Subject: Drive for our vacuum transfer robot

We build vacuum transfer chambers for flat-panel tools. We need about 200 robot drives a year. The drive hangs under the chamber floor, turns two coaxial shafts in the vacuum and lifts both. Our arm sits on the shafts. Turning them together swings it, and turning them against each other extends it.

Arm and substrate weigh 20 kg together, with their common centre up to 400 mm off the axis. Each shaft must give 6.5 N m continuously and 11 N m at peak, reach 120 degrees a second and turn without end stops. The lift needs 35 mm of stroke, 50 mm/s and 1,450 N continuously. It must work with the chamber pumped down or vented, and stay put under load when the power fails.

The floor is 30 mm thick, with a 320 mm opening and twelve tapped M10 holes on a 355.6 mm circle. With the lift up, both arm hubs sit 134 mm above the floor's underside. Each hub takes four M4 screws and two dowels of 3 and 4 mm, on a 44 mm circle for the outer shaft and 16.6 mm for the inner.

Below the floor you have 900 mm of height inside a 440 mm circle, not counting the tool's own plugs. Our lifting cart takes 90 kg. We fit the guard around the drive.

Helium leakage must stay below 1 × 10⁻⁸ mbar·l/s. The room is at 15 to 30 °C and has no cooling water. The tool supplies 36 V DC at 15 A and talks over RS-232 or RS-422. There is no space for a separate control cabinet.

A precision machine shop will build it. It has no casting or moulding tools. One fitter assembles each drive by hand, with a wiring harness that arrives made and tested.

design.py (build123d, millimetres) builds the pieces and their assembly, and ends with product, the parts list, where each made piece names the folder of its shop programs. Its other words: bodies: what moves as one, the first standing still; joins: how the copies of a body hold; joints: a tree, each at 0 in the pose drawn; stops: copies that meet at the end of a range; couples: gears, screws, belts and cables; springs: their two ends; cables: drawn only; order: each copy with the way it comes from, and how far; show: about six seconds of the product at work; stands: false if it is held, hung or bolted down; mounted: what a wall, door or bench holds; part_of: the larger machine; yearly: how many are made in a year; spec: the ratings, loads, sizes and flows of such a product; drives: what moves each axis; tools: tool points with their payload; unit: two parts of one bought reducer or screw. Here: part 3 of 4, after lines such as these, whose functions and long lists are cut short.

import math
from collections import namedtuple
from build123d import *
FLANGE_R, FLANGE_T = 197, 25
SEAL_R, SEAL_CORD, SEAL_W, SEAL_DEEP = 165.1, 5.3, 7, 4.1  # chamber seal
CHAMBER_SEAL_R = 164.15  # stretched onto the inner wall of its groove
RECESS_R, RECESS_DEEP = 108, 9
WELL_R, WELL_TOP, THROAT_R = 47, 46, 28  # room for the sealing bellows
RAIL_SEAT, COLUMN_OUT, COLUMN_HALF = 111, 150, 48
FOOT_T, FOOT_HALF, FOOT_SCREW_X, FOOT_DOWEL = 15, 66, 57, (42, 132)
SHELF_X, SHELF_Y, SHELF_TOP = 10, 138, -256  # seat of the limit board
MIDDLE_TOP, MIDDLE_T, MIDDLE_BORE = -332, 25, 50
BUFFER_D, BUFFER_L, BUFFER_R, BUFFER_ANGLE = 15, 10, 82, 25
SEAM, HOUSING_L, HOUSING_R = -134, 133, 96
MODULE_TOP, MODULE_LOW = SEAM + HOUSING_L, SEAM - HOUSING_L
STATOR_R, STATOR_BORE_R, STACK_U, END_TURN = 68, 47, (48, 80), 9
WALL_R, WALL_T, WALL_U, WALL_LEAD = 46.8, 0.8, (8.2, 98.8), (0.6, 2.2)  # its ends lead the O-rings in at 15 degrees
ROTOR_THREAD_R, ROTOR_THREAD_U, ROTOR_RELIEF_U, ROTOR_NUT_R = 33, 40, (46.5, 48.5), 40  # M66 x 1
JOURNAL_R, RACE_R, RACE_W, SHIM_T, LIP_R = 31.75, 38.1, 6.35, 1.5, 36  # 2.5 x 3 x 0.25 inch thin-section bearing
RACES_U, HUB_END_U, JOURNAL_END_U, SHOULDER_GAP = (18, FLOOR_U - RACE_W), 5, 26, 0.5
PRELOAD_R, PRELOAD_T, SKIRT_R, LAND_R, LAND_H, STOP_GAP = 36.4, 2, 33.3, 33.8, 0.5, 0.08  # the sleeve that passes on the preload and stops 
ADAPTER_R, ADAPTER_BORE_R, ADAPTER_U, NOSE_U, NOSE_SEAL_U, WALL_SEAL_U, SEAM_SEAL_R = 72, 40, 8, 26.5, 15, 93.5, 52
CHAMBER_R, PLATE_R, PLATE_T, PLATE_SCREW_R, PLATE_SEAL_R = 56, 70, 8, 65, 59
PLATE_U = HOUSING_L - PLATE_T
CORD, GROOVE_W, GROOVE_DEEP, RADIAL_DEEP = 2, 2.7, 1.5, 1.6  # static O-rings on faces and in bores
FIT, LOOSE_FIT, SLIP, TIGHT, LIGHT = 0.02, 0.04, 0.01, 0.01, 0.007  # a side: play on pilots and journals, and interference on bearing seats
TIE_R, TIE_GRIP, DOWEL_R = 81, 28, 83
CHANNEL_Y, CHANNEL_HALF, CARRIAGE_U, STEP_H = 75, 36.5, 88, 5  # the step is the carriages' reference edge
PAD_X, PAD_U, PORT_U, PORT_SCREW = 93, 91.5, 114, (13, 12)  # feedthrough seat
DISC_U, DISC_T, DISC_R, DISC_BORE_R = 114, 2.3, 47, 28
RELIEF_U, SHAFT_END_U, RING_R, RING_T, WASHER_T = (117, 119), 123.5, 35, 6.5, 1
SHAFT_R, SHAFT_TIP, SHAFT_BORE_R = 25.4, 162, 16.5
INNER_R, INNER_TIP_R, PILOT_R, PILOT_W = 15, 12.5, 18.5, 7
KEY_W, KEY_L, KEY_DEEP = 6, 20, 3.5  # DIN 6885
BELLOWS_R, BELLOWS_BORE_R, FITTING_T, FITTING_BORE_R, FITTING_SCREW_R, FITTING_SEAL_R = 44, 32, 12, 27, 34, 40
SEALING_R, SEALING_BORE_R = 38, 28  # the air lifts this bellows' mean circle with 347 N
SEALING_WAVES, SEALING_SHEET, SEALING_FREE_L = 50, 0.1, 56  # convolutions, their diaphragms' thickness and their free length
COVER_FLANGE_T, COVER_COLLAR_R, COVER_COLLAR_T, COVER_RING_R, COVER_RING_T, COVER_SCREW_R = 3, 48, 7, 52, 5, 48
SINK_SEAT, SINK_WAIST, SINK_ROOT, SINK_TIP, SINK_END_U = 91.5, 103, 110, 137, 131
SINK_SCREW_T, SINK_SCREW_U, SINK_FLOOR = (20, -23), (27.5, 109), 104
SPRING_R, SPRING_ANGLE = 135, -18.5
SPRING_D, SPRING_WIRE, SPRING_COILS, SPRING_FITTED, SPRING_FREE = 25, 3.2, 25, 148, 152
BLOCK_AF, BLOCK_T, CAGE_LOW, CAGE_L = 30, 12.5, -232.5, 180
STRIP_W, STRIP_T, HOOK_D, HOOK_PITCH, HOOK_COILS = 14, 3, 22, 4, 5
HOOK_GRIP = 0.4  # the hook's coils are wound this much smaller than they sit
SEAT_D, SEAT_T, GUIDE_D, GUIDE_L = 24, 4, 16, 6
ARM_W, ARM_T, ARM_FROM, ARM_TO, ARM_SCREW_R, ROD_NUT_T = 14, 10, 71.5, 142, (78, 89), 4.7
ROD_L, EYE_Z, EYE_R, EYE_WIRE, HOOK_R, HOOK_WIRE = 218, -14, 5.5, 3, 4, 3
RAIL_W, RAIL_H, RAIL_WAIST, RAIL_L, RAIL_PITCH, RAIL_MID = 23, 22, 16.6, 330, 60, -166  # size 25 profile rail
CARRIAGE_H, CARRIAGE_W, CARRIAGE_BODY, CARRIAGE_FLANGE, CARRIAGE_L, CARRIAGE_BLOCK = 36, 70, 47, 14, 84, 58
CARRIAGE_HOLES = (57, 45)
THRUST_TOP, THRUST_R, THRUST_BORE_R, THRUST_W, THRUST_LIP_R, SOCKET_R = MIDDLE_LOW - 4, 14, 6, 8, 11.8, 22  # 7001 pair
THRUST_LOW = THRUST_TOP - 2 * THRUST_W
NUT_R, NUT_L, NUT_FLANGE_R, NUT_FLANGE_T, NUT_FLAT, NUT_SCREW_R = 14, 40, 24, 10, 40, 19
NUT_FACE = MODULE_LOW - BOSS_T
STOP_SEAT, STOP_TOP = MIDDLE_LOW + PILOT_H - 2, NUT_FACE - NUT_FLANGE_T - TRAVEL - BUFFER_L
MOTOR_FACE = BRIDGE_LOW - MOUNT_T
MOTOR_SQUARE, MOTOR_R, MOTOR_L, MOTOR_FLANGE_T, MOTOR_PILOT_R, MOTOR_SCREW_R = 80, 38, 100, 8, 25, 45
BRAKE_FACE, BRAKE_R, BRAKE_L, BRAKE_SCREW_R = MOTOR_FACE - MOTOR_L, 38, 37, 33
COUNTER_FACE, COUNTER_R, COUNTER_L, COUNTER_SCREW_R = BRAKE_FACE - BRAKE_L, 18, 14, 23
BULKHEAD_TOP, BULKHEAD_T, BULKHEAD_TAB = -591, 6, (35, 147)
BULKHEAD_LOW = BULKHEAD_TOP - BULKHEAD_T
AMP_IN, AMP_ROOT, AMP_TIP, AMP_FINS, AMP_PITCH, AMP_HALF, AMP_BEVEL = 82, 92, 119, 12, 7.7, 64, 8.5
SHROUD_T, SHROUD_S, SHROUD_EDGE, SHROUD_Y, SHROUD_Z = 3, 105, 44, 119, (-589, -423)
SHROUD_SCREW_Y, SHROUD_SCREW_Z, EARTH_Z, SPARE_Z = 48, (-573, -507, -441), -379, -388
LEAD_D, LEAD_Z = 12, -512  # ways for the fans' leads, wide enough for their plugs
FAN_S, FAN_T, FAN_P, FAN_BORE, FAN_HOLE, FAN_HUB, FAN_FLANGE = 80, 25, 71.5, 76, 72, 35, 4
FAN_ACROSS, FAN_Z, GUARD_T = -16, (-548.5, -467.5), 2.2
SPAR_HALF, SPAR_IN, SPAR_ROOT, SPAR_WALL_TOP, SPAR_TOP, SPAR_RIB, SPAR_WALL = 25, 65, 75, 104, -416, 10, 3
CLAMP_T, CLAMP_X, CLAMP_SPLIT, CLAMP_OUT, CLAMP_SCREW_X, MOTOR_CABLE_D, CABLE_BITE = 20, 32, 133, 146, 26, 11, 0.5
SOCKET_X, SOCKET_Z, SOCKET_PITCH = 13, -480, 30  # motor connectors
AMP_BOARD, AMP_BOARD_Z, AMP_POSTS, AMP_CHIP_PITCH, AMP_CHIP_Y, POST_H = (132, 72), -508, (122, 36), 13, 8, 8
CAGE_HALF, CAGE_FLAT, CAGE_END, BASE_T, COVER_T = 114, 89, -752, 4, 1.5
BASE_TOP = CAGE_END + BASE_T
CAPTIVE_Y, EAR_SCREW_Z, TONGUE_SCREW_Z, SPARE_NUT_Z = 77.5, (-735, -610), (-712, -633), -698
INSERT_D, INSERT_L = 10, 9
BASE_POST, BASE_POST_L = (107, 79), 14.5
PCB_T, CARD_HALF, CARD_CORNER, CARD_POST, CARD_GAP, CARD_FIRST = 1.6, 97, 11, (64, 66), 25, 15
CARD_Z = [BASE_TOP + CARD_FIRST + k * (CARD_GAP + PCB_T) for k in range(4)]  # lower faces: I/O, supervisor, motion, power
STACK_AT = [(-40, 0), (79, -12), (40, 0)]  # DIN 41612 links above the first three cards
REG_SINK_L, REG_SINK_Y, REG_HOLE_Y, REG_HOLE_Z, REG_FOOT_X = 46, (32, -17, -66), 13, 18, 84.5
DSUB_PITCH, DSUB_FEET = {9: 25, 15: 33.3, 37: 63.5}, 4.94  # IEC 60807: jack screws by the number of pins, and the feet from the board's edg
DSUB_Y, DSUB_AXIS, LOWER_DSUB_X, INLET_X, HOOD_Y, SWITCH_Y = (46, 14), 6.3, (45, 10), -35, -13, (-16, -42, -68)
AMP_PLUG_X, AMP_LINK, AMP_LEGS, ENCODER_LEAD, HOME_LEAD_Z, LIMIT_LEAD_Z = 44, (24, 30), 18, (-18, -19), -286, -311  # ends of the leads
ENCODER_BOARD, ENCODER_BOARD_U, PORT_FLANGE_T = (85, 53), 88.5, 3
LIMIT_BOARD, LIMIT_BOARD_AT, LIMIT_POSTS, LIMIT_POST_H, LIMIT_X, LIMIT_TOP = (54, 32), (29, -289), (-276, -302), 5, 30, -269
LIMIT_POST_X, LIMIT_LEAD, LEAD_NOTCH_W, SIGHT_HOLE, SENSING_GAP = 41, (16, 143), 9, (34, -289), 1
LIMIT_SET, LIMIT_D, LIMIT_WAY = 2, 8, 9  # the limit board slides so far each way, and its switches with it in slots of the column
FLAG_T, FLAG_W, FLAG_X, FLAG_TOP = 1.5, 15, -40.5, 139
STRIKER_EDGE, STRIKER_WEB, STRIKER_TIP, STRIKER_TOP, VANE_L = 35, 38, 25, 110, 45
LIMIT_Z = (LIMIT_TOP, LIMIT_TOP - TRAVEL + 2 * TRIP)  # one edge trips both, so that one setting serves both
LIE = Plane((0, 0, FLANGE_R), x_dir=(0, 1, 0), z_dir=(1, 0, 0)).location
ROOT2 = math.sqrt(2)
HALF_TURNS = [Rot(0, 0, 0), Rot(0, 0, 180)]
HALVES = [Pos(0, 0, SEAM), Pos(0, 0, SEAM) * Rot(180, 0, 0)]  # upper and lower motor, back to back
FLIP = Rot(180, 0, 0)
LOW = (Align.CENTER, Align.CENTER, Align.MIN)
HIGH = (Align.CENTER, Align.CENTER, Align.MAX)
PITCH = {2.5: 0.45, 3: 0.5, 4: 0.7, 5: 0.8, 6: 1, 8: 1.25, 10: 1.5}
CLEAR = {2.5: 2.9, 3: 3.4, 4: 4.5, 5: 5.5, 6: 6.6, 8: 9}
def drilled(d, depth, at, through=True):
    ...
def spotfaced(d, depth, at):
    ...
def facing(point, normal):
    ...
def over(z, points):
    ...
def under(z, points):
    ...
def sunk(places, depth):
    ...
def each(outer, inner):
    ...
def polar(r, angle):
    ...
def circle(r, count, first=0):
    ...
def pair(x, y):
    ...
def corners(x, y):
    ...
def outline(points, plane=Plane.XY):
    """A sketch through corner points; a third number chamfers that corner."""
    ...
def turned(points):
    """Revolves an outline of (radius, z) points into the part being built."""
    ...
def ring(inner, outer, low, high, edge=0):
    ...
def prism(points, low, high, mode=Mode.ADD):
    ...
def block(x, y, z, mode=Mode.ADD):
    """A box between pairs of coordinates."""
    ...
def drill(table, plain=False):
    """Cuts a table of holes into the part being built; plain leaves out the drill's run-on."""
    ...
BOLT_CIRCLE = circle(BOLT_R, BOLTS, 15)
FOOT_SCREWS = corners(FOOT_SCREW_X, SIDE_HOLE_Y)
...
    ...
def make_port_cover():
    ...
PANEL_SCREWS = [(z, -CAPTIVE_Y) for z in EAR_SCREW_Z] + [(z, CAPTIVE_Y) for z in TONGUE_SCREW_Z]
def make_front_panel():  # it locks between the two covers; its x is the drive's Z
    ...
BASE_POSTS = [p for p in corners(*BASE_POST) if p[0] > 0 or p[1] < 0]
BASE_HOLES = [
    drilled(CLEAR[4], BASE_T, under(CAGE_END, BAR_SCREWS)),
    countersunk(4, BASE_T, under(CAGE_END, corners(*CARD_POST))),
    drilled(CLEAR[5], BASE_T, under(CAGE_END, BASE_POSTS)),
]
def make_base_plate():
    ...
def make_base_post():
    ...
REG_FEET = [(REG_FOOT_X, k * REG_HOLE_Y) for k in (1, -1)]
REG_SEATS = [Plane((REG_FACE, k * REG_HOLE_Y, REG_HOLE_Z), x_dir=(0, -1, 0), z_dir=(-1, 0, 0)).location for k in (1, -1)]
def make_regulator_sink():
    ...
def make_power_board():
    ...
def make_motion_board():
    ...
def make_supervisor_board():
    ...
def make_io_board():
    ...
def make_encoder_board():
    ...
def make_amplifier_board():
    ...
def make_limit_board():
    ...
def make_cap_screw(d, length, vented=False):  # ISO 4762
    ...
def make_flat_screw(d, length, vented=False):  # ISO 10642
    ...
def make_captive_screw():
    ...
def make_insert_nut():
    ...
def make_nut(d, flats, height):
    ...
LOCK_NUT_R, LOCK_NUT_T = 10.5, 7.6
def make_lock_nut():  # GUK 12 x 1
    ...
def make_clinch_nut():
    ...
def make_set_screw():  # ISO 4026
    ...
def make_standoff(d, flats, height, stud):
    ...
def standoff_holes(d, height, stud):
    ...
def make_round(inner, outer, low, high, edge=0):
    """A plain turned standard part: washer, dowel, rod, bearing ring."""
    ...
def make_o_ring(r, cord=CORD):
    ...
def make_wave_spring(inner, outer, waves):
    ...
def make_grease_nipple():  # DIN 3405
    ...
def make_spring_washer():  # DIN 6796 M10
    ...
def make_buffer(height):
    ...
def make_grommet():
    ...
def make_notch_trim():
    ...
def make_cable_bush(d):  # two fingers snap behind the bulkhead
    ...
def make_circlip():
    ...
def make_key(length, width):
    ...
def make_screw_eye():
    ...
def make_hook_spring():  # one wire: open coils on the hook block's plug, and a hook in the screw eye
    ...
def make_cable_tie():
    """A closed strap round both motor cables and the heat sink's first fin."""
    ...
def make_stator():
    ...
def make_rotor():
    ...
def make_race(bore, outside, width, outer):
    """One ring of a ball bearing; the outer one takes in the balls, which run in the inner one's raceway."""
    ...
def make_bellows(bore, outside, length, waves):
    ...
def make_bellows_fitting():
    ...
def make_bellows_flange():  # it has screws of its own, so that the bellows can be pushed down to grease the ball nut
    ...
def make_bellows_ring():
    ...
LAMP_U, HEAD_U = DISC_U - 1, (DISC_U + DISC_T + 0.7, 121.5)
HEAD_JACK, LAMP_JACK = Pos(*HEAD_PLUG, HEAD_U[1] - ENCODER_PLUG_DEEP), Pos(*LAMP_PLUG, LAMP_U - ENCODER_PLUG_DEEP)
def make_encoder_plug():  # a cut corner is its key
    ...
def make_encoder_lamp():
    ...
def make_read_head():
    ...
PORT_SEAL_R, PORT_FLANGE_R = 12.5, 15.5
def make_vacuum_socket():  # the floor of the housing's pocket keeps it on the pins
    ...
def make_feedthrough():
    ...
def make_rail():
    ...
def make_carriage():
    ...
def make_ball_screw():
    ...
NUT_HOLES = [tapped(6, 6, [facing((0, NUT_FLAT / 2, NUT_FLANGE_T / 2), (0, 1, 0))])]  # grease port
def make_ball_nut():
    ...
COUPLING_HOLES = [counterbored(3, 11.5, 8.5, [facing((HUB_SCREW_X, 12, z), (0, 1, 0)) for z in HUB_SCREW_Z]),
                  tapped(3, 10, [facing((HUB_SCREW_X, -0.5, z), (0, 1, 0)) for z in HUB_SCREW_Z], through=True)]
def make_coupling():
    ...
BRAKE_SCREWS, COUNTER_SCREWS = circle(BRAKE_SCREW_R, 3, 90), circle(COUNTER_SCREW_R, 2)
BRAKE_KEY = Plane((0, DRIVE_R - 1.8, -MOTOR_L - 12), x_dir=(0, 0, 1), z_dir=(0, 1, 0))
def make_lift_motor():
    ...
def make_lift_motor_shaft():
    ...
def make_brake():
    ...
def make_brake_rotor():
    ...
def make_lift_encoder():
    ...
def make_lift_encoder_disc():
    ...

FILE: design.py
def make_home_sensor():
    with BuildPart() as sensor:
        turned([(0, -10), (4, -10, 0.5), (4, 0), (8.5, 0), (8.5, 1.5), (6.5, 1.5), (6.5, 5), (4.5, 5), (4.5, 12, 1), (0, 12)])
    return sensor.part


# ---------------------------------------------------------------- bought: fans, connectors, power devices
def make_fan():
    with BuildPart() as frame:
        with BuildSketch(Plane.XY, Plane.XY.offset(FAN_T - FAN_FLANGE)):
            RectangleRounded(FAN_S, FAN_S, 3.6)
        extrude(amount=FAN_FLANGE)
        Cylinder(FAN_S / 2 - 0.2, FAN_T, align=LOW)
        Cylinder(FAN_BORE / 2, FAN_T, align=LOW, mode=Mode.SUBTRACT)
        with Locations((0, 0, FAN_T)):
            Cylinder(FAN_HUB / 2, 3, align=HIGH)
            for angle in (0, 90):
                Box(FAN_BORE + 1, 3, 3, rotation=(0, 0, angle), align=HIGH)
        drill([drilled(4.3, FAN_T, over(FAN_T, FAN_CORNERS))])
    return frame.part


def make_fan_rotor():
    with BuildPart() as rotor:
        turned(ring(0, FAN_HUB / 2, 1, FAN_T - 3))
        blade = Pos(FAN_HUB / 2 + 8.3, 0, FAN_T / 2 - 1) * Rot(42, 0, 0) * Box(19.6, 20, 1.2, mode=Mode.PRIVATE)
        with PolarLocations(0, 7):
            add(blade)
    return rotor.part


def make_fan_guard():
    with BuildPart() as guard:
        with Locations(*over(0, FAN_CORNERS)):
            Cylinder(4.2, GUARD_T, align=LOW)
        with Locations((0, 0, GUARD_T / 2)):
            for angle, wire in ((45, 0.9), (135, 0.85)):
                add(Rot(0, 0, angle) * Rot(0, 90, 0) * Cylinder(wire, FAN_P * ROOT2, mode=Mode.PRIVATE))
        with Locations((0, 0, GUARD_T / 2 + 1.2)):
            for r in (16, 23.3, 30.6, 38):
                Torus(r, 0.8, rotation=(0, 0, 10))
        drill([drilled(CLEAR[4], GUARD_T, over(GUARD_T, FAN_CORNERS))])
    return guard.part


def d_shape(length, width, radius):
    with BuildSketch(mode=Mode.PRIVATE) as shape:
        Trapezoid(length, width, 80)
        fillet(shape.vertices(), radius)
    return shape.sketch


def d_plane(x):
    return Plane((x, 0, DSUB_AXIS), x_dir=(0, 1, 0), z_dir=(1, 0, 0))


def make_d_connector(pins, male=False):
    """Angled D-subminiature connector (IEC 60807) on a board's edge at x = 0, its mouth toward +x."""
    pitch = DSUB_PITCH[pins]
    length = pitch + 5.9
    with BuildPart() as socket:
        block((-10, 0), (-length / 2, length / 2), (0, DSUB_AXIS + 4))
        block((0, 0.8), (-length / 2, length / 2), (0.05, 2 * DSUB_AXIS))
        extrude(d_plane(0.8) * d_shape(pitch - 7.5, 8.3, 2.5), amount=6)
        extrude(d_plane(6.8) * d_shape(pitch - 8.7, 7.1, 2), amount=-5 if male else -1, mode=Mode.SUBTRACT)
        for y in (-pitch / 2, pitch / 2):  # jack posts
            extrude(outline([(x + y, z) for x, z in circle(2.7, 6)], d_plane(0.8)), amount=5, dir=(1, 0, 0))
        contacts = [Pos((k - (pins - 1) / 2) * 1.385, 1.42 * (-1, 1)[k % 2]) for k in range(pins)]
        with Locations(*each([d_plane(5.8).location], contacts)):
            Cylinder(0.5, 4 if male else 3, align=HIGH, mode=Mode.ADD if male else Mode.SUBTRACT)
        drill([drilled(2.6, 4, each([d_plane(5.8).location], over(0, pair(pitch / 2, 0))))])
    return socket.part


HOOD_PITCH, HOOD_END = DSUB_PITCH[37], 48


def make_hooded_plug():
    half = HOOD_PITCH / 2 + 3
    with BuildPart() as hood:
        extrude(outline([(6.8, -half), (14, -half), (14, 6 - half), (24, 6 - half), (HOOD_END - 4, -11), (HOOD_END - 4, 11), (24, half - 6), (14, half - 6), (14, half), (6.8, half)],
                        Plane.XY.offset(DSUB_AXIS)), amount=7.5, both=True)
        extrude(outline(circle(12, 8, 22.5), d_plane(HOOD_END - 14)), amount=14, dir=(1, 0, 0))
        extrude(d_plane(6.8) * d_shape(HOOD_PITCH - 8.7 + 2 * FIT, 7.1 + 2 * FIT, 2), amount=-1)
        drill([spotfaced(15, 2, [d_plane(HOOD_END).location])])
        for side in (1, -1):  # seam of the two shells
            seam = [(24, half - 6), (HOOD_END - 4, 11), (HOOD_END - 4, 10.6), (23.9, half - 6.4), (14, half - 6.4), (14, half - 6)]
            prism([(x, side * y) for x, y in seam], DSUB_AXIS - 0.2, DSUB_AXIS + 0.2, Mode.SUBTRACT)
        with Locations(*each([d_plane(14).location], over(0, pair(HOOD_PITCH / 2 - 0.4, 0)))):
            Cylinder(2.2, 2.5, align=LOW)
    return hood.part


STACK_L, STACK_W, HEADER_H = 95, 11, 11.5  # DIN 41612, 3 x 32
STACK_SIDE = [(4.25, 42.5), (-1.75, 42.5), (-1.75, 41.5), (-4.25, 41.5)]  # the keyed side, row c, lies toward -X on every card
STACK_KEYED = STACK_SIDE + [(x, -y) for x, y in reversed(STACK_SIDE)]


def make_stack_header():
    with BuildPart() as header:
        Box(STACK_W, STACK_L, HEADER_H, align=LOW)
        prism(STACK_KEYED, HEADER_H - 5, HEADER_H, Mode.SUBTRACT)
    return header.part


def make_stack_socket():
    with BuildPart() as socket:
        prism(STACK_KEYED, HEADER_H - 5, HEADER_H + 0.2)
        block((-STACK_W / 2, STACK_W / 2), (-STACK_L / 2, STACK_L / 2), (HEADER_H + 0.2, 16.5))
        with Locations((0, 0, 16.5)):
            with GridLocations(1, 2.54, 1, 32):
                Box(5.8, 0.8, CARD_GAP - 16.5, align=LOW)
    return socket.part


def make_slide_switch():
    with BuildPart() as switch:
        block((-10, 0), (-12.5, 12.5), (0, 6.5))
        block((0, 3), (-2, 2), (2, 4.5))
    return switch.part


def make_edge_guard():
    with BuildPart() as guard:
        block((-5, 3), (-29, 29), (-3, PCB_T + 3))
        block((-5, 0), (-29, 29), (0.1, PCB_T - 0.1), Mode.SUBTRACT)
    return guard.part


TAB_T = 1.5


def make_power_device(legs, rise):
    """TO-220 package, its tab's hole at the origin and pin 1 toward -x; the legs run down to y = -legs and, if bent, rise to a board."""
    width = 10
    with BuildPart() as device:
        block((-width / 2, width / 2), (-12.8, 3), (0, TAB_T))
        block((-width / 2, width / 2), (-12.8, -3.6), (0, 4.5))
        block((1.5 - width / 2, width / 2 - 1.5), (-legs, -12.8), (2.4, 2.9))
        if rise:
            block((1.5 - width / 2, width / 2 - 1.5), (-legs, 0.5 - legs), (2.4, rise))
        drill([drilled(3.6, TAB_T, [Pos(0, 0, TAB_T)])])
    return device.part


SOCKET_FLANGE_T, SOCKET_AXIS = 3, CLAMP_SPLIT - SHROUD_Y - SHROUD_T


def make_motor_connector():
    with BuildPart() as connector:
        with BuildSketch():
            RectangleRounded(SOCKET_PITCH + 8, 20, 3)
        extrude(amount=SOCKET_FLANGE_T)
        turned([(0, -6), (6, -6, 0.5), (6, 0), (9, 0), (9, SOCKET_AXIS + 8, 3), (0, SOCKET_AXIS + 8)])
        with Locations(Location((0, 0, SOCKET_AXIS), (0, 90, 0))):
            Cylinder(7.2, 11.5, align=LOW)
        drill([drilled(CLEAR[3], SOCKET_FLANGE_T, over(SOCKET_FLANGE_T, SOCKET_SCREWS))])
    return connector.part


# ---------------------------------------------------------------- where each copy stands, in the drive's frame
HERE = [Location()]
UPPER, LOWER = HALVES[:1], HALVES[1:]
SPRING_AXES = [Pos(*at, 0) * turn for at, turn in zip(SPRINGS, HALF_TURNS)]
CAGE_TURN = Rot(0, 0, -90)
CAGE_ENDS = [CAGE_TURN * Pos(0, 0, z) for z in (CAGE_LOW, CAGE_LOW + CAGE_L - BLOCK_T)]
SEAT_Z = CAGE_LOW + BLOCK_T + SPRING_FITTED
RAILS = [turn * Pos(0, RAIL_SEAT, 0) * Rot(0, 0, 180) for turn in HALF_TURNS]
FLAG_AT = Pos(0, 0, SEAM + CARRIAGE_U - CARRIAGE_HOLES[1] / 2)
AMPLIFIERS = each(HALF_TURNS, [SINK_AMP]) + [SPAR_AMP]
PANEL_AT = Plane((-CAGE_HALF, 0, 0), x_dir=(0, 0, 1), z_dir=(-1, 0, 0)).location
CARDS = [Pos(0, 0, z + PCB_T) * FLIP for z in CARD_Z[:2]] + [Pos(0, 0, z) for z in CARD_Z[2:]]  # the lower two face the base plate
REG_SINKS = [CARDS[3] * Pos(0, y, PCB_T) for y in REG_SINK_Y]
ENCODER_CARD = PORT * Pos(ENCODER_BOARD_U - PORT_U, 0, PORT_FLANGE_T + POST_H)
LIMIT_CARD = Plane((LIMIT_BOARD_AT[0], SHELF_Y + LIMIT_POST_H, LIMIT_BOARD_AT[1]), x_dir=(0, 0, 1), z_dir=(0, 1, 0)).location
BRACKET_AT = Plane((-COLUMN_HALF, 0, 0), x_dir=(0, 0, 1), z_dir=(-1, 0, 0)).location
FLANGE_BOLTS = [BOLT_CIRCLE[0], BOLT_CIRCLE[4]]
MOTOR_SINKS = [Pos(0, 0, SEAM) * Rot(0, 0, a) * FLIP for a in (45, 225)]
STACKS = [Pos(x, y, z + PCB_T) for (x, y), z in zip(STACK_AT, CARD_Z)]
MOTOR_AT = Pos(0, 0, MOTOR_FACE)


def card_edge(card, along, angle=0):
    """A place on a card's top, on the edge that lies toward angle in the card's own frame."""
    return CARDS[card] * Rot(0, 0, angle) * Pos(CARD_HALF, along, PCB_T)


def seats(table, *rows):
    """Where the heads of the screws lie in rows of a hole table."""
    return [p for k in rows for p in sunk(table[k].at, table[k].sink if table[k].kind == "counterbore" else 0)]


def carriage_seat(place):
    """The flag and the striker each lie under one of the carriage screws."""
    x, y, z = place.position
    packed = y > 0 and abs(z - (STRIKER_Z if x > 0 else FLAG_AT.position.Z)) < 1
    return place * Pos(0, 0, CARRIAGE_FLANGE + FLAG_T * packed)


PLACES = {
    "Flange": HERE,
    "Chamber seal": [Pos(0, 0, FLANGE_T - SEAL_DEEP + SEAL_CORD / 2)],
    "Spring washer": [p for k in range(3) for p in under(-3 * k, FLANGE_BOLTS)],
    "Flange bolt": under(-9, FLANGE_BOLTS),
    "Upper buffer": under(RECESS_DEEP, BUFFERS),
    "Buffer seat": HERE,
    "Lower buffer": [Pos(0, 0, STOP_TOP)],
    "Column foot": HALF_TURNS,
    "Upper column": HERE,
    "Lower column": HERE,
    "Foot dowel": over(-FOOT_T - 9, pair(*FOOT_DOWEL)),
    "Plate dowel": over(MIDDLE_TOP - 8, pair(*FOOT_DOWEL)),
    "Foot screw": under(-FOOT_T, FOOT_SCREWS),
    "Column top screw": each(HALF_TURNS, seats(FOOT_HOLES, 1)),
    "Column end screw": seats(MIDDLE_HOLES, 0),
    "Rail": each(RAILS, [Pos(0, 0, RAIL_MID)]),
    "Rail screw": seats(column_holes(1), 1) + seats(column_holes(-1), 1),
    "Carriage": each(RAILS, [Pos(0, 0, SEAM + k * CARRIAGE_U) for k in (1, -1)]),
    "Carriage screw": [carriage_seat(p) for p in each(HALVES, CARRIAGE_SCREWS)],
    "Middle plate": HERE,
    "Motor housing": HALVES,
    "Stator": HALVES,
    "Stator clamp": HALVES,
    "Stator spring": each(HALVES, [Pos(0, 0, ADAPTER_U)]),
    "Isolation wall": HALVES,
    "Wall seal": each(HALVES, [Pos(0, 0, WALL_SEAL_U)]),
    "Bearing seat": HALVES,
    "Bearing retainer": HALVES,
    "Seat screw": each(HALVES, seats(RETAINER_HOLES, 0)),
    "Adapter": HALVES,
    "Seam seal": UPPER,
    "Adapter seal": each(HALVES, [Pos(0, 0, NOSE_SEAL_U)]),
    "Seam dowel": over(SEAM - 8, circle(DOWEL_R, 2)),
    "Tie screw": each(HALVES, seats(HOUSING_HOLES, 0)),
    "Outer shaft": UPPER,
    "Inner shaft": LOWER,
    "Rotor": HALVES,
    "Rotor key": each(HALVES, [KEY_SEAT.location]),
    "Rotor nut": each(HALVES, [Pos(0, 0, STACK_U[0] - RING_T)]),
    "Shaft bearing inner": each(HALVES, [Pos(0, 0, u) for u in RACES_U]),
    "Preload spring": each(HALVES, [Pos(0, 0, SPRING_U)]),
    "Preload sleeve": HALVES,
    "Preload shim": each(HALVES, [Pos(0, 0, SHIMS_U[0])]),
    "Bearing shim": each(HALVES, [Pos(0, 0, SHIMS_U[1])]),
    "Bearing circlip": each(HALVES, [Pos(0, 0, u) for u in CLIPS_U]),
    "Pilot bearing inner": [Pos(0, 0, SHAFT_TIP - PILOT_W)],
    "Encoder disc": each(HALVES, [Pos(0, 0, DISC_U)]),
    "Disc washer": each(HALVES, [Pos(0, 0, DISC_U + DISC_T - 0.1)]),
    "Disc clamp": each(HALVES, [Pos(0, 0, RING_U)]),
    "Clamp set screw": each(HALVES, [facing((DISC_BORE_R + SET_SCREW_L, 0, RING_U + RING_T / 2), (1, 0, 0))]),
    "Encoder lamp": each(HALVES, HEAD_AT),
    "Read head": each(HALVES, HEAD_AT),
    "Read head screw": each(each(HALVES, HEAD_AT), over(HEAD_U[1], HEAD_SCREWS)),
    "Encoder plug": each(each(HALVES, HEAD_AT), [HEAD_JACK, LAMP_JACK]),
    "Feedthrough": each(HALVES, [PORT]),
    "Vacuum socket": each(HALVES, [PORT]),
    "Feedthrough seal": each(HALVES, [PORT * Pos(0, 0, GROOVE_DEEP / 2)]),
    "Encoder standoff": each(each(HALVES, [PORT]), over(PORT_FLANGE_T, PORT_SCREWS)),
    "Encoder board": each(HALVES, [ENCODER_CARD]),
    "Encoder board screw": each(each(HALVES, [PORT]), over(PORT_FLANGE_T + POST_H + PCB_T, PORT_SCREWS)),
    "Top plate": UPPER,
    "Isolation cup": LOWER,
    "Plate seal": each(HALVES, [Pos(0, 0, PLATE_U + GROOVE_DEEP / 2)]),
    "Top plate screw": each(UPPER, over(HOUSING_L, PLATE_SCREWS)),
    "Cup screw": each(LOWER, over(HOUSING_L, PLATE_SCREWS)),
    "Bellows fitting": [Pos(0, 0, MODULE_TOP), Pos(0, 0, WELL_TOP) * FLIP],
    "Sealing bellows": [Pos(0, 0, MODULE_TOP + FITTING_T)],
    "Fitting seal": [Pos(0, 0, MODULE_TOP + GROOVE_DEEP / 2), Pos(0, 0, WELL_TOP - GROOVE_DEEP / 2)],
    "Fitting screw": each(UPPER, seats(TOP_PLATE_HOLES, 1)) + seats(FLANGE_HOLES, 5),
    "Bellows flange": each(LOWER, [Pos(0, 0, HOUSING_L)]),
    "Bellows flange screw": each(LOWER, over(HOUSING_L + COVER_FLANGE_T, COVER_FLANGE_SCREWS)),
    "Lower bellows": [Pos(0, 0, MIDDLE_TOP + COVER_RING_T)],
    "Bellows ring": [Pos(0, 0, MIDDLE_TOP)],
    "Bellows ring screw": seats(MIDDLE_HOLES, 1),
    "Motor sink": MOTOR_SINKS,
    "Relieved sink": [Pos(0, 0, SEAM) * Rot(0, 0, a) for a in (135, 315)],
    "Sink screw": each(HALVES, sunk(SINK_SCREWS, SINK_SEAT - SINK_FLOOR)),
    "Cable tie": [MOTOR_SINKS[1] * Pos(0, 0, z) for z in (-SINK_SCREW_U[0], SINK_SCREW_U[1])],
    "Screw eye": SPRING_AXES,
    "Hook spring": each(SPRING_AXES, CAGE_ENDS[1:]),
    "Spring block": each(SPRING_AXES, CAGE_ENDS[:1]),
    "Hook block": each(SPRING_AXES, CAGE_ENDS[1:]),
    "Cage strip": each(SPRING_AXES, [CAGE_TURN * Plane((*polar(BLOCK_AF / 2, a), CAGE_LOW + CAGE_L / 2), x_dir=(0, 0, 1), z_dir=(*polar(1, a), 0)).location for a in STRIP_ANGLES]),
    "Strip screw": each(each(SPRING_AXES, CAGE_ENDS), sunk(STRIP_FACES, -STRIP_T)),
    "Spring": each(SPRING_AXES, [Pos(0, 0, CAGE_LOW + BLOCK_T)]),
    "Spring seat": each(SPRING_AXES, [Pos(0, 0, SEAT_Z)]),
    "Spring rod": each(SPRING_AXES, [Pos(0, 0, SEAT_Z + SEAT_T)]),
    "Rod nut": each(SPRING_AXES, [Pos(0, 0, MODULE_LOW), Pos(0, 0, MODULE_LOW - ARM_T) * FLIP]),
    "Rod lock nut": each(SPRING_AXES, [Pos(0, 0, MODULE_LOW - ARM_T - ROD_NUT_T) * FLIP]),
    "Spring arm": [HALVES[1] * Rot(0, 0, a - SPRING_ANGLE) * Pos(0, 0, HOUSING_L) for a in (0, 180)],
    "Arm screw": each(LOWER, over(HOUSING_L + ARM_T, ARM_SCREWS)),
    "Ball nut": [Pos(0, 0, NUT_FACE) * FLIP],
    "Grease nipple": each([Pos(0, 0, NUT_FACE) * FLIP], NUT_HOLES[0].at),
    "Ball nut screw": under(NUT_FACE - NUT_FLANGE_T, NUT_SCREWS),
    "Ball screw": HERE,
    "Bearing bridge": HERE,
    "Bridge screw": seats(BRIDGE_HOLES, 0),
    "Thrust bearing inner": [Pos(0, 0, THRUST_TOP - k * THRUST_W) for k in (1, 2)],
    "Lock nut": [Pos(0, 0, THRUST_LOW) * FLIP],
    "Motor mount": HERE,
    "Mount screw": seats(MOUNT_HOLES, 0),
    "Coupling": [COUPLING_AT],
    "Coupling screw": each([COUPLING_AT], seats(COUPLING_HOLES, 0)),
    "Lift motor": [MOTOR_AT],
    "Lift motor shaft": [MOTOR_AT],
    "Lift motor screw": under(MOTOR_FACE - MOTOR_FLANGE_T, MOTOR_SCREWS),
    "Brake key": [MOTOR_AT * BRAKE_KEY.location],
    "Brake": [Pos(0, 0, BRAKE_FACE)],
    "Brake rotor": [Pos(0, 0, BRAKE_FACE)],
    "Brake screw": under(COUNTER_FACE, BRAKE_SCREWS),
    "Lift encoder": [Pos(0, 0, COUNTER_FACE)],
    "Lift encoder disc": [Pos(0, 0, COUNTER_FACE)],
    "Lift encoder screw": under(COUNTER_FACE - 2.5, COUNTER_SCREWS),
    "Home flag": [FLAG_AT],
    "Limit striker": [Pos(0, 0, STRIKER_Z)],
    "Sensor bracket": [BRACKET_AT],
    "Bracket screw": each([BRACKET_AT], BRACKET_HOLES[0].at[:3]),
    "Home sensor": each([BRACKET_AT], BRACKET_HOLES[1].at),
    "Limit standoff": LIMIT_SEATS,
    "Limit board": [LIMIT_CARD],
    "Limit sensor": [facing((LIMIT_X, SHELF_Y + LIMIT_POST_H, z), (0, 1, 0)) for z in LIMIT_Z],
    "Limit board screw": sunk(LIMIT_SEATS, -LIMIT_POST_H - PCB_T),
    "Amplifier sink": HALF_TURNS,
    "Amplifier sink screw": seats(MIDDLE_HOLES, 4),
    "Earth screw": [facing((k * AMP_ROOT, SHROUD_SCREW_Y, EARTH_Z), (k, 0, 0)) for k in (1, -1)],
    "Power transistor": each(AMPLIFIERS, over(0, AMP_CHIP_SCREWS)),
    "Power transistor screw": each(AMPLIFIERS, over(TAB_T, AMP_CHIP_SCREWS)),
    "Amplifier standoff": each(AMPLIFIERS, over(0, AMP_BOARD_POSTS)),
    "Amplifier board": each(AMPLIFIERS, [Pos(0, 0, POST_H)]),
    "Amplifier board screw": each(AMPLIFIERS, over(POST_H + PCB_T, AMP_BOARD_POSTS)),
    "Spar": HALF_TURNS,

    "Spar cap": [Pos(0, 0, SPAR_TOP)],
    "Cable clamp": [HALF_TURNS[1] * Pos(0, 0, SPAR_TOP)],
    "Clamp cap": [HALF_TURNS[1] * Pos(0, 0, SPAR_TOP)],
    "Spar cap screw": each([Pos(0, 0, SPAR_TOP)], seats(CAP_HOLES, 0)) + each([HALF_TURNS[1] * Pos(0, 0, SPAR_TOP)], seats(CLAMP_HOLES, 0)),
    "Clamp screw": each([HALF_TURNS[1] * Pos(0, 0, SPAR_TOP)], seats(CLAMP_CAP_HOLES, 0)),
    "Fan shroud": HALF_TURNS,
    "Fan nut": each(each(HALF_TURNS, FAN_SEATS), under(-SHROUD_T, FAN_CORNERS)),
    "Shroud screw": each(HALF_TURNS, SHROUD_SCREWS),
    "Grommet": each(HALF_TURNS, LEAD_HOLES),
    "Fan": each(HALF_TURNS, FAN_SEATS),
    "Fan guard": each(HALF_TURNS, sunk(FAN_SEATS, -FAN_T)),
    "Fan screw": each(each(HALF_TURNS, FAN_SEATS), over(FAN_T + GUARD_T, FAN_CORNERS)),
    "Motor connector": each(HALF_TURNS[1:], SOCKET_SEATS),
    "Connector screw": each(each(HALF_TURNS[1:], SOCKET_SEATS), over(SOCKET_FLANGE_T, SOCKET_SCREWS)),
    "Bulkhead": HERE,
    "Harness bush": over(BULKHEAD_TOP, HARNESS_HOLES),
    "Channel bush": under(BULKHEAD_LOW, corners(*CHANNEL_HOLE)),
    "Bulkhead screw": seats(BULKHEAD_HOLES, 0),
    "Spar screw": seats(BULKHEAD_HOLES, 1),
    "Bar screw": seats(BULKHEAD_HOLES, 2),
    "Cage bar": HALF_TURNS,
    "Mirrored bar": HALF_TURNS,
    "Insert nut": [p for side in (1, -1) for p in each(HALF_TURNS, bar_holes(side)[0].at)],
    "Top cover": HALF_TURNS[:1],
    "Top cover screw": LID_SCREWS,
    "Notch trim": HERE,
    "Port cover": HALF_TURNS[1:],
    "Front panel": [PANEL_AT],
    "Captive screw": cover_seats(SHORT_TONGUE_SCREW_Z) + each(HALF_TURNS[1:], cover_seats(TONGUE_SCREW_Z)) + each([PANEL_AT], over(COVER_T, PANEL_SCREWS)),
    "Base plate": HERE,
    "Base plate screw": seats(BASE_HOLES, 0),
    "Base post": under(CAGE_END, BASE_POSTS),
    "Post screw": under(CAGE_END - BASE_POST_L, BASE_POSTS),
    "Base standoff": over(BASE_TOP, corners(*CARD_POST)),
    "Base standoff screw": seats(BASE_HOLES, 1),
    "Card standoff": [p for z in CARD_Z[:3] for p in over(z + PCB_T, corners(*CARD_POST))],
    "Card screw": over(CARD_Z[3] + PCB_T, corners(*CARD_POST)),
    "IO board": CARDS[:1],
    "Supervisor board": CARDS[1:2],
    "Motion board": CARDS[2:3],
    "Power board": CARDS[3:],
    "Stack header": STACKS,
    "Stack socket": STACKS,
    "Serial connector": [card_edge(0, -y) for y in DSUB_Y] + [card_edge(0, -LOWER_DSUB_X[1], 90), card_edge(1, -DSUB_Y[0])],
    "Serial plug": [card_edge(0, -LOWER_DSUB_X[0], 90), card_edge(1, -DSUB_Y[1])],
    "Supply inlet": [card_edge(0, -INLET_X, 90)],
    "Drive connector": [card_edge(2, HOOD_Y)],
    "Hooded plug": [card_edge(2, HOOD_Y)],
    "Slide switch": [card_edge(1, -y) for y in SWITCH_Y],
    "Edge guard": [CARDS[3] * Pos(CARD_HALF, -29, 0)],
    "Regulator sink": REG_SINKS,
    "Regulator sink screw": each(REG_SINKS, under(-PCB_T, REG_FEET)),
    "Regulator": each(REG_SINKS, REG_SEATS[:1]),
    "Regulator screw": each(REG_SINKS, sunk(REG_SEATS[:1], -TAB_T)),
}
for bearing in ("Shaft bearing", "Pilot bearing", "Thrust bearing"):
    PLACES[f"{bearing} outer"] = PLACES[f"{bearing} inner"]
PLACES["Fan rotor"] = PLACES["Fan"]

CAP_SCREWS = {
    "Flange bolt": (10, 45), "Foot screw": (8, 25), "Column top screw": (8, 25), "Column end screw": (8, 30), "Rail screw": (6, 30),
    "Carriage screw": (6, 25), "Tie screw": (6, 40), "Seat screw": (3, 12), "Read head screw": (2.5, 25), "Encoder board screw": (3, 6), "Top plate screw": (4, 16),
    "Cup screw": (4, 16), "Bellows flange screw": (4, 10), "Bellows ring screw": (4, 20), "Sink screw": (4, 20), "Arm screw": (5, 20), "Ball nut screw": (5, 20),
    "Bridge screw": (6, 30), "Coupling screw": (3, 10), "Mount screw": (5, 30), "Lift motor screw": (5, 20), "Brake screw": (4, 45), "Lift encoder screw": (3, 8),
    "Bracket screw": (3, 12), "Limit board screw": (3, 5), "Amplifier sink screw": (5, 25), "Earth screw": (4, 6), "Power transistor screw": (3, 6),
    "Amplifier board screw": (3, 6), "Spar cap screw": (4, 20), "Clamp screw": (4, 20), "Shroud screw": (4, 10), "Fan screw": (4, 35),
    "Connector screw": (3, 6), "Base plate screw": (4, 12), "Post screw": (5, 25), "Card screw": (4, 8), "Regulator sink screw": (3, 8), "Regulator screw": (3, 6),
    "Top cover screw": (4, 8),
}
FLAT_SCREWS = {"Fitting screw": (4, 14), "Strip screw": (3, 8), "Bulkhead screw": (5, 16), "Spar screw": (4, 16), "Bar screw": (4, 14), "Base standoff screw": (4, 10)}
VENTED = ("Seat screw", "Read head screw", "Fitting screw")  # they stand in blind holes in the vacuum
STANDOFFS = {"Encoder standoff": (3, 5.5, POST_H, 9), "Amplifier standoff": (3, 5.5, POST_H, 6), "Limit standoff": (3, 5.5, LIMIT_POST_H, 6),
             "Card standoff": (4, 7, CARD_GAP, 8), "Base standoff": (4, 7, CARD_FIRST, 0)}
SEALS = {"Wall seal": WALL_R + RADIAL_DEEP / 2, "Adapter seal": NOSE_GROOVE_R + RADIAL_DEEP / 2, "Seam seal": SEAM_SEAL_R, "Fitting seal": FITTING_SEAL_R, "Feedthrough seal": PORT_SEAL_R,
         "Plate seal": PLATE_SEAL_R - (GROOVE_W - CORD) / 2}  # stretched onto its groove's inner wall, so that it stays in the plate
BEARINGS = {"Shaft bearing": (JOURNAL_R, RACE_R, RACE_W), "Pilot bearing": (INNER_TIP_R, PILOT_R, PILOT_W), "Thrust bearing": (THRUST_BORE_R, THRUST_R, THRUST_W)}
SEALING_L = WELL_TOP - MODULE_TOP - 2 * FITTING_T
COVER_L = MODULE_LOW - COVER_COLLAR_T - MIDDLE_TOP - COVER_RING_T


def placed(name, piece=None):
    """The copies of a piece; screws, standoffs, O-rings and bearing rings come from their tables."""
    family, _, which = name.rpartition(" ")
    if name in CAP_SCREWS:
        piece = make_cap_screw(*CAP_SCREWS[name], name in VENTED)
    elif name in FLAT_SCREWS:
        piece = make_flat_screw(*FLAT_SCREWS[name], name in VENTED)
    elif name in STANDOFFS:
        piece = make_standoff(*STANDOFFS[name])
    elif name in SEALS:
        piece = make_o_ring(SEALS[name])
    elif family in BEARINGS:
        piece = make_race(*BEARINGS[family], which == "outer")
    return [LIE * place * piece for place in PLACES[name]]


if __name__ == "__main__":
    assembly = Compound(children=[
        *placed("Flange", make_flange()),  # Flange
        *placed("Chamber seal", make_o_ring(CHAMBER_SEAL_R, SEAL_CORD)),  # Chamber seal
        *placed("Spring washer", make_spring_washer()),  # Spring washer
        *placed("Flange bolt"),  # Flange bolt
        *placed("Upper buffer", make_buffer(BUFFER_L)),  # Upper buffer
        *placed("Buffer seat", make_buffer_seat()),  # Buffer seat
        *placed("Lower buffer", make_round(*STOP_R, 0, BUFFER_L)),  # Lower buffer
        *placed("Column foot", make_column_foot()),  # Column foot
        *placed("Upper column", make_upper_column()),  # Upper column
        *placed("Lower column", make_lower_column()),  # Lower column
        *placed("Foot dowel", make_round(0, 3, 0, 32, 0.6)),  # Foot dowel
        *placed("Plate dowel", make_round(0, 3, 0, 16, 0.6)),  # Plate dowel
        *placed("Foot screw"),  # Foot screw
        *placed("Column top screw"),  # Column top screw
        *placed("Column end screw"),  # Column end screw
        *placed("Rail", make_rail()),  # Rail
        *placed("Rail screw"),  # Rail screw
        *placed("Carriage", make_carriage()),  # Carriage
        *placed("Carriage screw"),  # Carriage screw
        *placed("Middle plate", make_middle_plate()),  # Middle plate
        *placed("Motor housing", make_motor_housing()),  # Motor housing
        *placed("Stator", make_stator()),  # Stator
        *placed("Stator clamp", make_stator_clamp()),  # Stator clamp
        *placed("Stator spring", make_wave_spring(SLEEVE_R[0], SLEEVE_R[1] - 0.2, 8)),  # Stator spring
        *placed("Isolation wall", make_isolation_wall()),  # Isolation wall
        *placed("Wall seal"),  # Wall seal
        *placed("Bearing seat", make_bearing_seat()),  # Bearing seat
        *placed("Bearing retainer", make_bearing_retainer()),  # Bearing retainer
        *placed("Seat screw"),  # Seat screw
        *placed("Adapter", make_adapter()),  # Adapter
        *placed("Adapter seal"),  # Adapter seal
        *placed("Seam seal"),  # Seam seal
        *placed("Seam dowel", make_round(0, 3, 0, 16, 0.6)),  # Seam dowel
        *placed("Tie screw"),  # Tie screw
        *placed("Outer shaft", make_outer_shaft()),  # Outer shaft
        *placed("Inner shaft", make_inner_shaft()),  # Inner shaft
        *placed("Rotor", make_rotor()),  # Rotor
        *placed("Rotor key", make_key(KEY_L, KEY_W)),  # Rotor key
        *placed("Rotor nut", make_rotor_nut()),  # Rotor nut
        *placed("Shaft bearing inner"),  # Shaft bearing inner
        *placed("Preload sleeve", make_preload_sleeve()),  # Preload sleeve
        *placed("Preload spring", make_wave_spring(SKIRT_R + 0.2, PRELOAD_R - 0.2, 6)),  # Preload spring
        *placed("Preload shim", make_round(SHIM_BORE_R, PRELOAD_R, 0, SHIM_T)),  # Preload shim
        *placed("Bearing shim", make_round(SHIM_BORE_R, LIP_R - 0.8, 0, SHIM_T)),  # Bearing shim
        *placed("Bearing circlip", make_circlip()),  # Bearing circlip
        *placed("Pilot bearing inner"),  # Pilot bearing inner
        *placed("Encoder disc", make_round(DISC_BORE_R + FIT, DISC_R, 0, DISC_T)),  # Encoder disc
        *placed("Disc washer", make_round(DISC_BORE_R, RING_R - 1, 0, WASHER_T)),  # Disc washer
        *placed("Disc clamp", make_disc_clamp()),  # Disc clamp
        *placed("Clamp set screw", make_set_screw()),  # Clamp set screw
        *placed("Encoder lamp", make_encoder_lamp()),  # Encoder lamp
        *placed("Read head", make_read_head()),  # Read head
        *placed("Read head screw"),  # Read head screw
        *placed("Feedthrough", make_feedthrough()),  # Feedthrough
        *placed("Vacuum socket", make_vacuum_socket()),  # Vacuum socket
        *placed("Encoder plug", make_encoder_plug()),  # Encoder plug
        *placed("Feedthrough seal"),  # Feedthrough seal
        *placed("Encoder standoff"),  # Encoder standoff
        *placed("Encoder board", make_encoder_board()),  # Encoder board
        *placed("Encoder board screw"),  # Encoder board screw
        *placed("Top plate", make_top_plate()),  # Top plate
        *placed("Isolation cup", make_isolation_cup()),  # Isolation cup
        *placed("Plate seal"),  # Plate seal
        *placed("Top plate screw"),  # Top plate screw
        *placed("Cup screw"),  # Cup screw
        *placed("Bellows fitting", make_bellows_fitting()),  # Bellows fitting
        *placed("Sealing bellows", make_bellows(SEALING_BORE_R, SEALING_R, SEALING_L, SEALING_WAVES)),  # Sealing bellows
        *placed("Fitting seal"),  # Fitting seal
        *placed("Fitting screw"),  # Fitting screw
        *placed("Bellows flange", make_bellows_flange()),  # Bellows flange
        *placed("Bellows flange screw"),  # Bellows flange screw
        *placed("Lower bellows", make_bellows(BELLOWS_BORE_R, BELLOWS_R, COVER_L, 25)),  # Lower bellows
        *placed("Bellows ring", make_bellows_ring()),  # Bellows ring
        *placed("Bellows ring screw"),  # Bellows ring screw
        *placed("Motor sink", make_motor_sink()),  # Motor sink
        *placed("Relieved sink", make_relieved_sink()),  # Relieved sink
        *placed("Sink screw"),  # Sink screw
        *placed("Cable tie", make_cable_tie()),  # Cable tie
        *placed("Screw eye", make_screw_eye()),  # Screw eye
        *placed("Hook spring", make_hook_spring()),  # Hook spring
        *placed("Spring block", make_spring_block()),  # Spring block
        *placed("Hook block", make_hook_block()),  # Hook block
        *placed("Cage strip", make_cage_strip()),  # Cage strip
        *placed("Strip screw"),  # Strip screw
        *placed("Spring", make_spring()),  # Spring
        *placed("Spring seat", make_spring_seat()),  # Spring seat
        *placed("Spring rod", make_round(0, 2.5, -ROD_L, 0, 0.6)),  # Spring rod
        *placed("Rod nut", make_nut(5, 8, ROD_NUT_T)),  # Rod nut
        *placed("Rod lock nut", make_nut(5, 8, 2.5)),  # Rod lock nut
        *placed("Spring arm", make_spring_arm()),  # Spring arm
        *placed("Arm screw"),  # Arm screw
        *placed("Ball nut", make_ball_nut()),  # Ball nut
        *placed("Grease nipple", make_grease_nipple()),  # Grease nipple
        *placed("Ball nut screw"),  # Ball nut screw
        *placed("Ball screw", make_ball_screw()),  # Ball screw
        *placed("Bearing bridge", make_bearing_bridge()),  # Bearing bridge
        *placed("Bridge screw"),  # Bridge screw
        *placed("Thrust bearing inner"),  # Thrust bearing inner
        *placed("Lock nut", make_lock_nut()),  # Lock nut
        *placed("Motor mount", make_motor_mount()),  # Motor mount
        *placed("Mount screw"),  # Mount screw
        *placed("Coupling", make_coupling()),  # Coupling
        *placed("Coupling screw"),  # Coupling screw
        *placed("Lift motor", make_lift_motor()),  # Lift motor
        *placed("Lift motor shaft", make_lift_motor_shaft()),  # Lift motor shaft
        *placed("Lift motor screw"),  # Lift motor screw
        *placed("Brake key", make_key(12, 3)),  # Brake key
        *placed("Brake", make_brake()),  # Brake
        *placed("Brake rotor", make_brake_rotor()),  # Brake rotor
        *placed("Brake screw"),  # Brake screw
        *placed("Lift encoder", make_lift_encoder()),  # Lift encoder
        *placed("Lift encoder disc", make_lift_encoder_disc()),  # Lift encoder disc
        *placed("Lift encoder screw"),  # Lift encoder screw
        *placed("Home flag", make_home_flag()),  # Home flag
        *placed("Limit striker", make_limit_striker()),  # Limit striker
        *placed("Sensor bracket", make_sensor_bracket()),  # Sensor bracket
        *placed("Bracket screw"),  # Bracket screw
        *placed("Home sensor", make_home_sensor()),  # Home sensor
        *placed("Limit standoff"),  # Limit standoff
        *placed("Limit board", make_limit_board()),  # Limit board
        *placed("Limit sensor", make_round(0, LIMIT_D / 2, STRIKER_TOP + SENSING_GAP - SHELF_Y - LIMIT_POST_H, 0)),  # Limit sensor
        *placed("Limit board screw"),  # Limit board screw
        *placed("Amplifier sink", make_amplifier_sink()),  # Amplifier sink
        *placed("Amplifier sink screw"),  # Amplifier sink screw
        *placed("Earth screw"),  # Earth screw
        *placed("Power transistor", make_power_device(AMP_LEGS, POST_H)),  # Power transistor
        *placed("Power transistor screw"),  # Power transistor screw
        *placed("Amplifier standoff"),  # Amplifier standoff
        *placed("Amplifier board", make_amplifier_board()),  # Amplifier board
        *placed("Amplifier board screw"),  # Amplifier board screw
        *placed("Spar", make_spar()),  # Spar
        *placed("Spar cap", make_spar_cap()),  # Spar cap
        *placed("Cable clamp", make_cable_clamp()),  # Cable clamp
        *placed("Clamp cap", make_clamp_cap()),  # Clamp cap
        *placed("Spar cap screw"),  # Spar cap screw
        *placed("Clamp screw"),  # Clamp screw
        *placed("Fan shroud", make_fan_shroud()),  # Fan shroud
        *placed("Fan nut", make_clinch_nut()),  # Fan nut
        *placed("Shroud screw"),  # Shroud screw
        *placed("Grommet", make_grommet()),  # Grommet
        *placed("Fan", make_fan()),  # Fan
        *placed("Fan guard", make_fan_guard()),  # Fan guard
        *placed("Fan screw"),  # Fan screw
        *placed("Motor connector", make_motor_connector()),  # Motor connector
        *placed("Connector screw"),  # Connector screw
        *placed("Bulkhead", make_bulkhead()),  # Bulkhead
        *placed("Harness bush", make_cable_bush(HARNESS_D)),  # Harness bush
        *placed("Channel bush", make_cable_bush(CHANNEL_D)),  # Channel bush
        *placed("Bulkhead screw"),  # Bulkhead screw
        *placed("Spar screw"),  # Spar screw
        *placed("Bar screw"),  # Bar screw
        *placed("Cage bar", make_cage_bar()),  # Cage bar
        *placed("Mirrored bar", make_mirrored_bar()),  # Mirrored bar
        *placed("Insert nut", make_insert_nut()),  # Insert nut
        *placed("Top cover", make_top_cover()),  # Top cover
        *placed("Top cover screw"),  # Top cover screw
        *placed("Notch trim", make_notch_trim()),  # Notch trim
        *placed("Port cover", make_port_cover()),  # Port cover
        *placed("Front panel", make_front_panel()),  # Front panel
        *placed("Captive screw", make_captive_screw()),  # Captive screw
        *placed("Base plate", make_base_plate()),  # Base plate
        *placed("Base plate screw"),  # Base plate screw
        *placed("Base post", make_base_post()),  # Base post
        *placed("Post screw"),  # Post screw
        *placed("Base standoff"),  # Base standoff
        *placed("Base standoff screw"),  # Base standoff screw
        *placed("Card standoff"),  # Card standoff
        *placed("Card screw"),  # Card screw
        *placed("IO board", make_io_board()),  # IO board
        *placed("Supervisor board", make_supervisor_board()),  # Supervisor board
        *placed("Motion board", make_motion_board()),  # Motion board
        *placed("Power board", make_power_board()),  # Power board
        *placed("Stack header", make_stack_header()),  # Stack header
        *placed("Stack socket", make_stack_socket()),  # Stack socket
        *placed("Serial connector", make_d_connector(9)),  # Serial connector
        *placed("Serial plug", make_d_connector(9, male=True)),  # Serial plug
        *placed("Supply inlet", make_d_connector(15, male=True)),  # Supply inlet
        *placed("Drive connector", make_d_connector(37)),  # Drive connector
        *placed("Hooded plug", make_hooded_plug()),  # Hooded plug
        *placed("Slide switch", make_slide_switch()),  # Slide switch
        *placed("Edge guard", make_edge_guard()),  # Edge guard
        *placed("Regulator sink", make_regulator_sink()),  # Regulator sink
        *placed("Regulator sink screw"),  # Regulator sink screw
        *placed("Regulator", make_power_device(REG_HOLE_Z, 0)),  # Regulator
        *placed("Regulator screw"),  # Regulator screw
        *placed("Shaft bearing outer"),  # Shaft bearing outer
        *placed("Pilot bearing outer"),  # Pilot bearing outer
        *placed("Thrust bearing outer"),  # Thrust bearing outer
        *placed("Fan rotor", make_fan_rotor()),  # Fan rotor
    ])


# ---------------------------------------------------------------- the product
def world(x, y, z):
    return [round(v, 3) for v in (z, x, y + FLANGE_R)]


def way(x, y, z):
    return [round(v, 5) for v in (z, x, y)]


def copies(*names):
    """All copies of the named pieces; a name that ends in a number is that copy alone."""
    return [c for name in names for c in ([f"{name}-{k + 1}" for k in range(len(PLACES[name]))] if name in PLACES else [name])]


def some(name, first, last):
    return [f"{name}-{k}" for k in range(first, last + 1)]


def half(k, *names):
    """The copies that belong to the first (k = 0) or the second of two like assemblies."""
    return [c for name in names for c in copies(name)[k * len(PLACES[name]) // 2:(k + 1) * len(PLACES[name]) // 2]]


def place_of(copy):
    name, _, number = copy.rpartition("-")
    return PLACES[name][int(number) - 1]


def thread(male, d, start, end, pitch=None):
    return {"male": male, "d": d, "pitch": pitch or PITCH[d], "from": [0, 0, start], "to": [0, 0, end]}


def threads(table):
    point = lambda place: [round(v, 3) for v in place.position]
    return [{"male": False, "d": h.d, "pitch": PITCH[h.d], "from": point(p), "to": point(p * Pos(0, 0, -h.depth))} for h in table for p in h.at]


ALLOY, SHEET, SECTION = "aluminium 6061-T6", "aluminium 5052-H32", "aluminium 6063-T6"
STAINLESS, FREE_STAINLESS, SEAT_STEEL, ACETAL = "stainless steel 304", "stainless steel 303", "stainless steel 430", "acetal (POM)"
MADE = {
    ALLOY: ["Flange", "Column foot", "Upper column", "Lower column", "Middle plate", "Motor housing", "Stator clamp", "Top plate", "Isolation cup", "Buffer seat",
            "Spring block", "Hook block", "Spring seat", "Bearing bridge", "Motor mount", "Sensor bracket", "Spar cap", "Bulkhead"],
    SECTION: ["Motor sink", "Relieved sink", "Amplifier sink", "Spar", "Cage bar", "Mirrored bar", "Regulator sink"],
    SHEET: ["Cage strip", "Fan shroud", "Top cover", "Port cover", "Front panel", "Base plate"],
    STAINLESS: ["Isolation wall", "Outer shaft", "Inner shaft", "Spring arm", "Bearing retainer"],
    FREE_STAINLESS: ["Disc clamp", "Rotor nut", "Preload sleeve"],
    SEAT_STEEL: ["Adapter", "Bearing seat"],
    "steel DC01": ["Home flag", "Limit striker"],
    "spring steel": ["Spring"],
    ACETAL: ["Cable clamp", "Clamp cap", "Base post"],
    "FR4": ["Power board", "Motion board", "Supervisor board", "IO board", "Encoder board", "Amplifier board", "Limit board"],
}
LOOKS = {ALLOY: "aluminium", SECTION: "aluminium", SHEET: "aluminium", STAINLESS: "stainless steel", FREE_STAINLESS: "stainless steel", SEAT_STEEL: "stainless steel",
         "steel DC01": "zinc steel", "spring steel": "zinc steel", ACETAL: "black plastic", "FR4": "green plastic"}
PIECES = {name: {"folder": name.lower().replace(" ", "_"), "material": material, "finish": LOOKS[material]} for material, names in MADE.items() for name in names}
for name in ("Outer shaft", "Inner shaft"):
    PIECES[name]["threads"] = [thread(True, 2 * DISC_BORE_R, RELIEF_U[1], SHAFT_END_U, 1), thread(True, 2 * ROTOR_THREAD_R, ROTOR_THREAD_U, ROTOR_RELIEF_U[0], 1)]
PIECES["Rotor nut"]["threads"] = [thread(False, 2 * ROTOR_THREAD_R, 0, RING_T, 1)]
PIECES["Disc clamp"]["threads"] = [thread(False, 2 * DISC_BORE_R, 0, RING_T, 1)]


def buy(names, what, finish="stainless steel", material=None, grams=None, **more):
    """Enters a bought piece, or the parts of one bought unit."""
    for k, name in enumerate(names.split(", ")):
        entry = {"bought": what, "finish": finish, "material": material, "grams": grams[k] if isinstance(grams, tuple) else grams, **more}
        PIECES[name] = {key: value for key, value in entry.items() if value}


for name, (d, length) in CAP_SCREWS.items():
    buy(name, f"ISO4762 M{d}x{length}" + " vented" * (name in VENTED))
for name, (d, length) in FLAT_SCREWS.items():
    buy(name, f"ISO10642 M{d}x{length}" + " vented" * (name in VENTED))
for name, (d, flats, height, stud) in STANDOFFS.items():
    buy(name, f"hexagon standoff M{d} x {height}" + f" + {stud}" * bool(stud), "nickel", "brass C360",
        threads=threads(standoff_holes(d, height, stud)) + [thread(True, d, 0, -stud)] * bool(stud))
for name, r in SEALS.items():
    buy(name, f"ORING {math.floor(2 * r - CORD)}x{CORD}", "black rubber", "rubber FKM")
buy("Chamber seal", f"ORING 320x{SEAL_CORD}", "black rubber", "rubber FKM")
buy("Plate dowel, Seam dowel", "ISO2338 6x16")
buy("Foot dowel", "ISO2338 6x32")
buy("Spring rod", f"ROD M5x{ROD_L}")
buy("Rod nut", "ISO4032 M5")
buy("Rod lock nut", "ISO4035 M5")
buy("Lock nut", "self-locking slotted bearing nut GUK M12 x 1", "zinc steel", "steel C45", 11, threads=[thread(False, 2 * THRUST_BORE_R, 0, LOCK_NUT_T, 1)])
buy("Fan nut", "CLINCH M4")
buy("Clamp set screw", f"ISO4026 M3x{SET_SCREW_L}")  # brass-tipped, to spare the thread
buy("Spring washer", "conical spring washer DIN 6796 M10", material=STAINLESS, grams=7)
buy("Upper buffer", "polyurethane stop buffer 15 x 10, 95 Shore A, stud M4", "black rubber", "TPU", 5, threads=[thread(True, 4, 0, -8)])
buy("Lower buffer", "polyurethane buffer sleeve 28 x 18 x 10, 95 Shore A", "black rubber", "TPU", 5)
buy("Captive screw", "knurled captive panel screw M5 x 9", "nickel", STAINLESS, 8, threads=[thread(True, 5, 0, -9)])
buy("Insert nut", "knurled press-in nut M5, 10 x 9", material=STAINLESS, grams=4, threads=[thread(False, 5, 0, -INSERT_L)])
buy("Screw eye", "spring post with closed eye, M4, class 8.8", "zinc steel", "alloy steel 42CrMo4", 4, threads=[thread(True, 4, 0, 8)])
buy("Hook spring", f"screw-on spring end with hook, {HOOK_D - HOOK_GRIP} x {HOOK_WIRE}, {HOOK_COILS} coils at a pitch of {HOOK_PITCH}", "blackened steel", "spring steel", 18)

buy("Cable tie", "cable tie 3.6 x 140, nylon, 180 N", "white plastic", "PA6", 0.6, flexible=True)
buy("Rotor key", f"parallel key DIN6885 A {KEY_W} x {KEY_W} x {KEY_L}", material=STAINLESS)
buy("Brake key", "parallel key DIN6885 A 3 x 3 x 12", "steel", "steel C45")
buy("Bearing circlip", "shaft circlip 5100-250, 63.5 x 2", material="stainless spring steel 301", flexible=True)
buy("Bearing shim", "ground shim ring 63.6 x 70.4 x 1.5", material=STAINLESS)
buy("Preload shim", "ground shim ring 63.6 x 72.8 x 1.5, graded in steps of 0.02", material=STAINLESS)
buy("Preload spring", "wave spring 67 x 72.4 x 0.8, six waves, free height 3.95, 450 N at 3", material="stainless spring steel 301", flexible=True)
buy("Stator spring", "wave spring 127 x 135.4 x 0.8, eight waves, free height 3.7, 250 N at 3", material="stainless spring steel 301", flexible=True)
buy("Shaft bearing inner, Shaft bearing outer", "thin section bearing 63.5 x 76.2 x 6.35, angular, 440C, vacuum grease", material="stainless steel 420", grams=(22, 37))
buy("Pilot bearing inner, Pilot bearing outer", "ball bearing 6805, 25 x 37 x 7, clearance C3, open, 440C, vacuum grease", material="stainless steel 420", grams=(8, 14))
buy("Thrust bearing inner, Thrust bearing outer", "angular contact ball bearing 7001, 12 x 28 x 8", "steel", "bearing steel 100Cr6", (7, 15))
buy("Rail, Carriage", "profile rail 25 x 330, tapped from below, with two flanged carriages, 26.5 kN", "steel", "bearing steel 100Cr6", (1080, 590))
buy("Ball screw, Ball nut", "ball screw and nut 16 x 5, thread 129 long, 13.5 kN", "steel", "bearing steel 100Cr6", (250, 190))
buy("Grease nipple", "flush grease nipple DIN 3405 M6", "zinc steel", "free-cutting steel 11SMnPb30", 2, threads=[thread(True, 6, 0, -5)])
buy("Coupling", "bellows coupling 25 x 28, bores 10, clamping hubs, 4 N m", "aluminium", "aluminium 7075-T6", 30)
buy("Stator, Rotor", "frameless torque motor 136 x 32, bore 68, 36 V, 7.4 N m at 4.7 A, 12.5 N m at 8 A", "copper", "electrical steel M270-35A", (2380, 675))
buy("Lift motor, Lift motor shaft", "brushless servo motor 80 mm, 36 V, 1.3 N m at 4.5 A, 2.3 N m at 8 A", "black paint", "steel C45", (2050, 100))
buy("Brake, Brake rotor", "spring-applied brake 2 N m, 24 V 12 W, bore 10, 76 x 37, flange", "blackened steel", "steel C45", (760, 50))
buy("Lift encoder, Lift encoder disc", "optical kit encoder 2048 lines with index and three commutation tracks, 5 V, bore 10", "black plastic", "PC", (14, 6))
buy("Encoder disc, Read head, Encoder lamp", "vacuum encoder kit: glass disc 94 x 56, 9000 lines, a distance-coded index every 10 degrees, with lamp and read head, 5 V", "dark grey plastic", "glass", (26, 12, 18))
buy("Disc washer", "flat rubber washer 68 x 56 x 1", "black rubber", "rubber FKM")
buy("Grommet", f"slit rubber grommet, hole {LEAD_D}, bore {LEAD_D - 3}, for 3 sheet", "black rubber", "rubber EPDM")
buy("Notch trim", "rubber edge trim for 1.5 sheet, 75 long", "black rubber", "rubber EPDM")
buy("Harness bush", f"snap-in cable bush for a hole of {HARNESS_D}", "white plastic", "PA6")
buy("Channel bush", f"snap-in cable bush for a hole of {CHANNEL_D}", "white plastic", "PA6")
buy("Feedthrough", "hermetic feedthrough, 19 pins, keyed, O-ring flange", material=STAINLESS, grams=40)
buy("Vacuum socket", "vacuum-side socket for the feedthrough, 19 crimp contacts, keyed, PTFE body", "white plastic", "PTFE", 8)
buy("Encoder plug", "keyed miniature vacuum plug, 8 crimp contacts, PTFE body", "white plastic", "PTFE", 0.4)
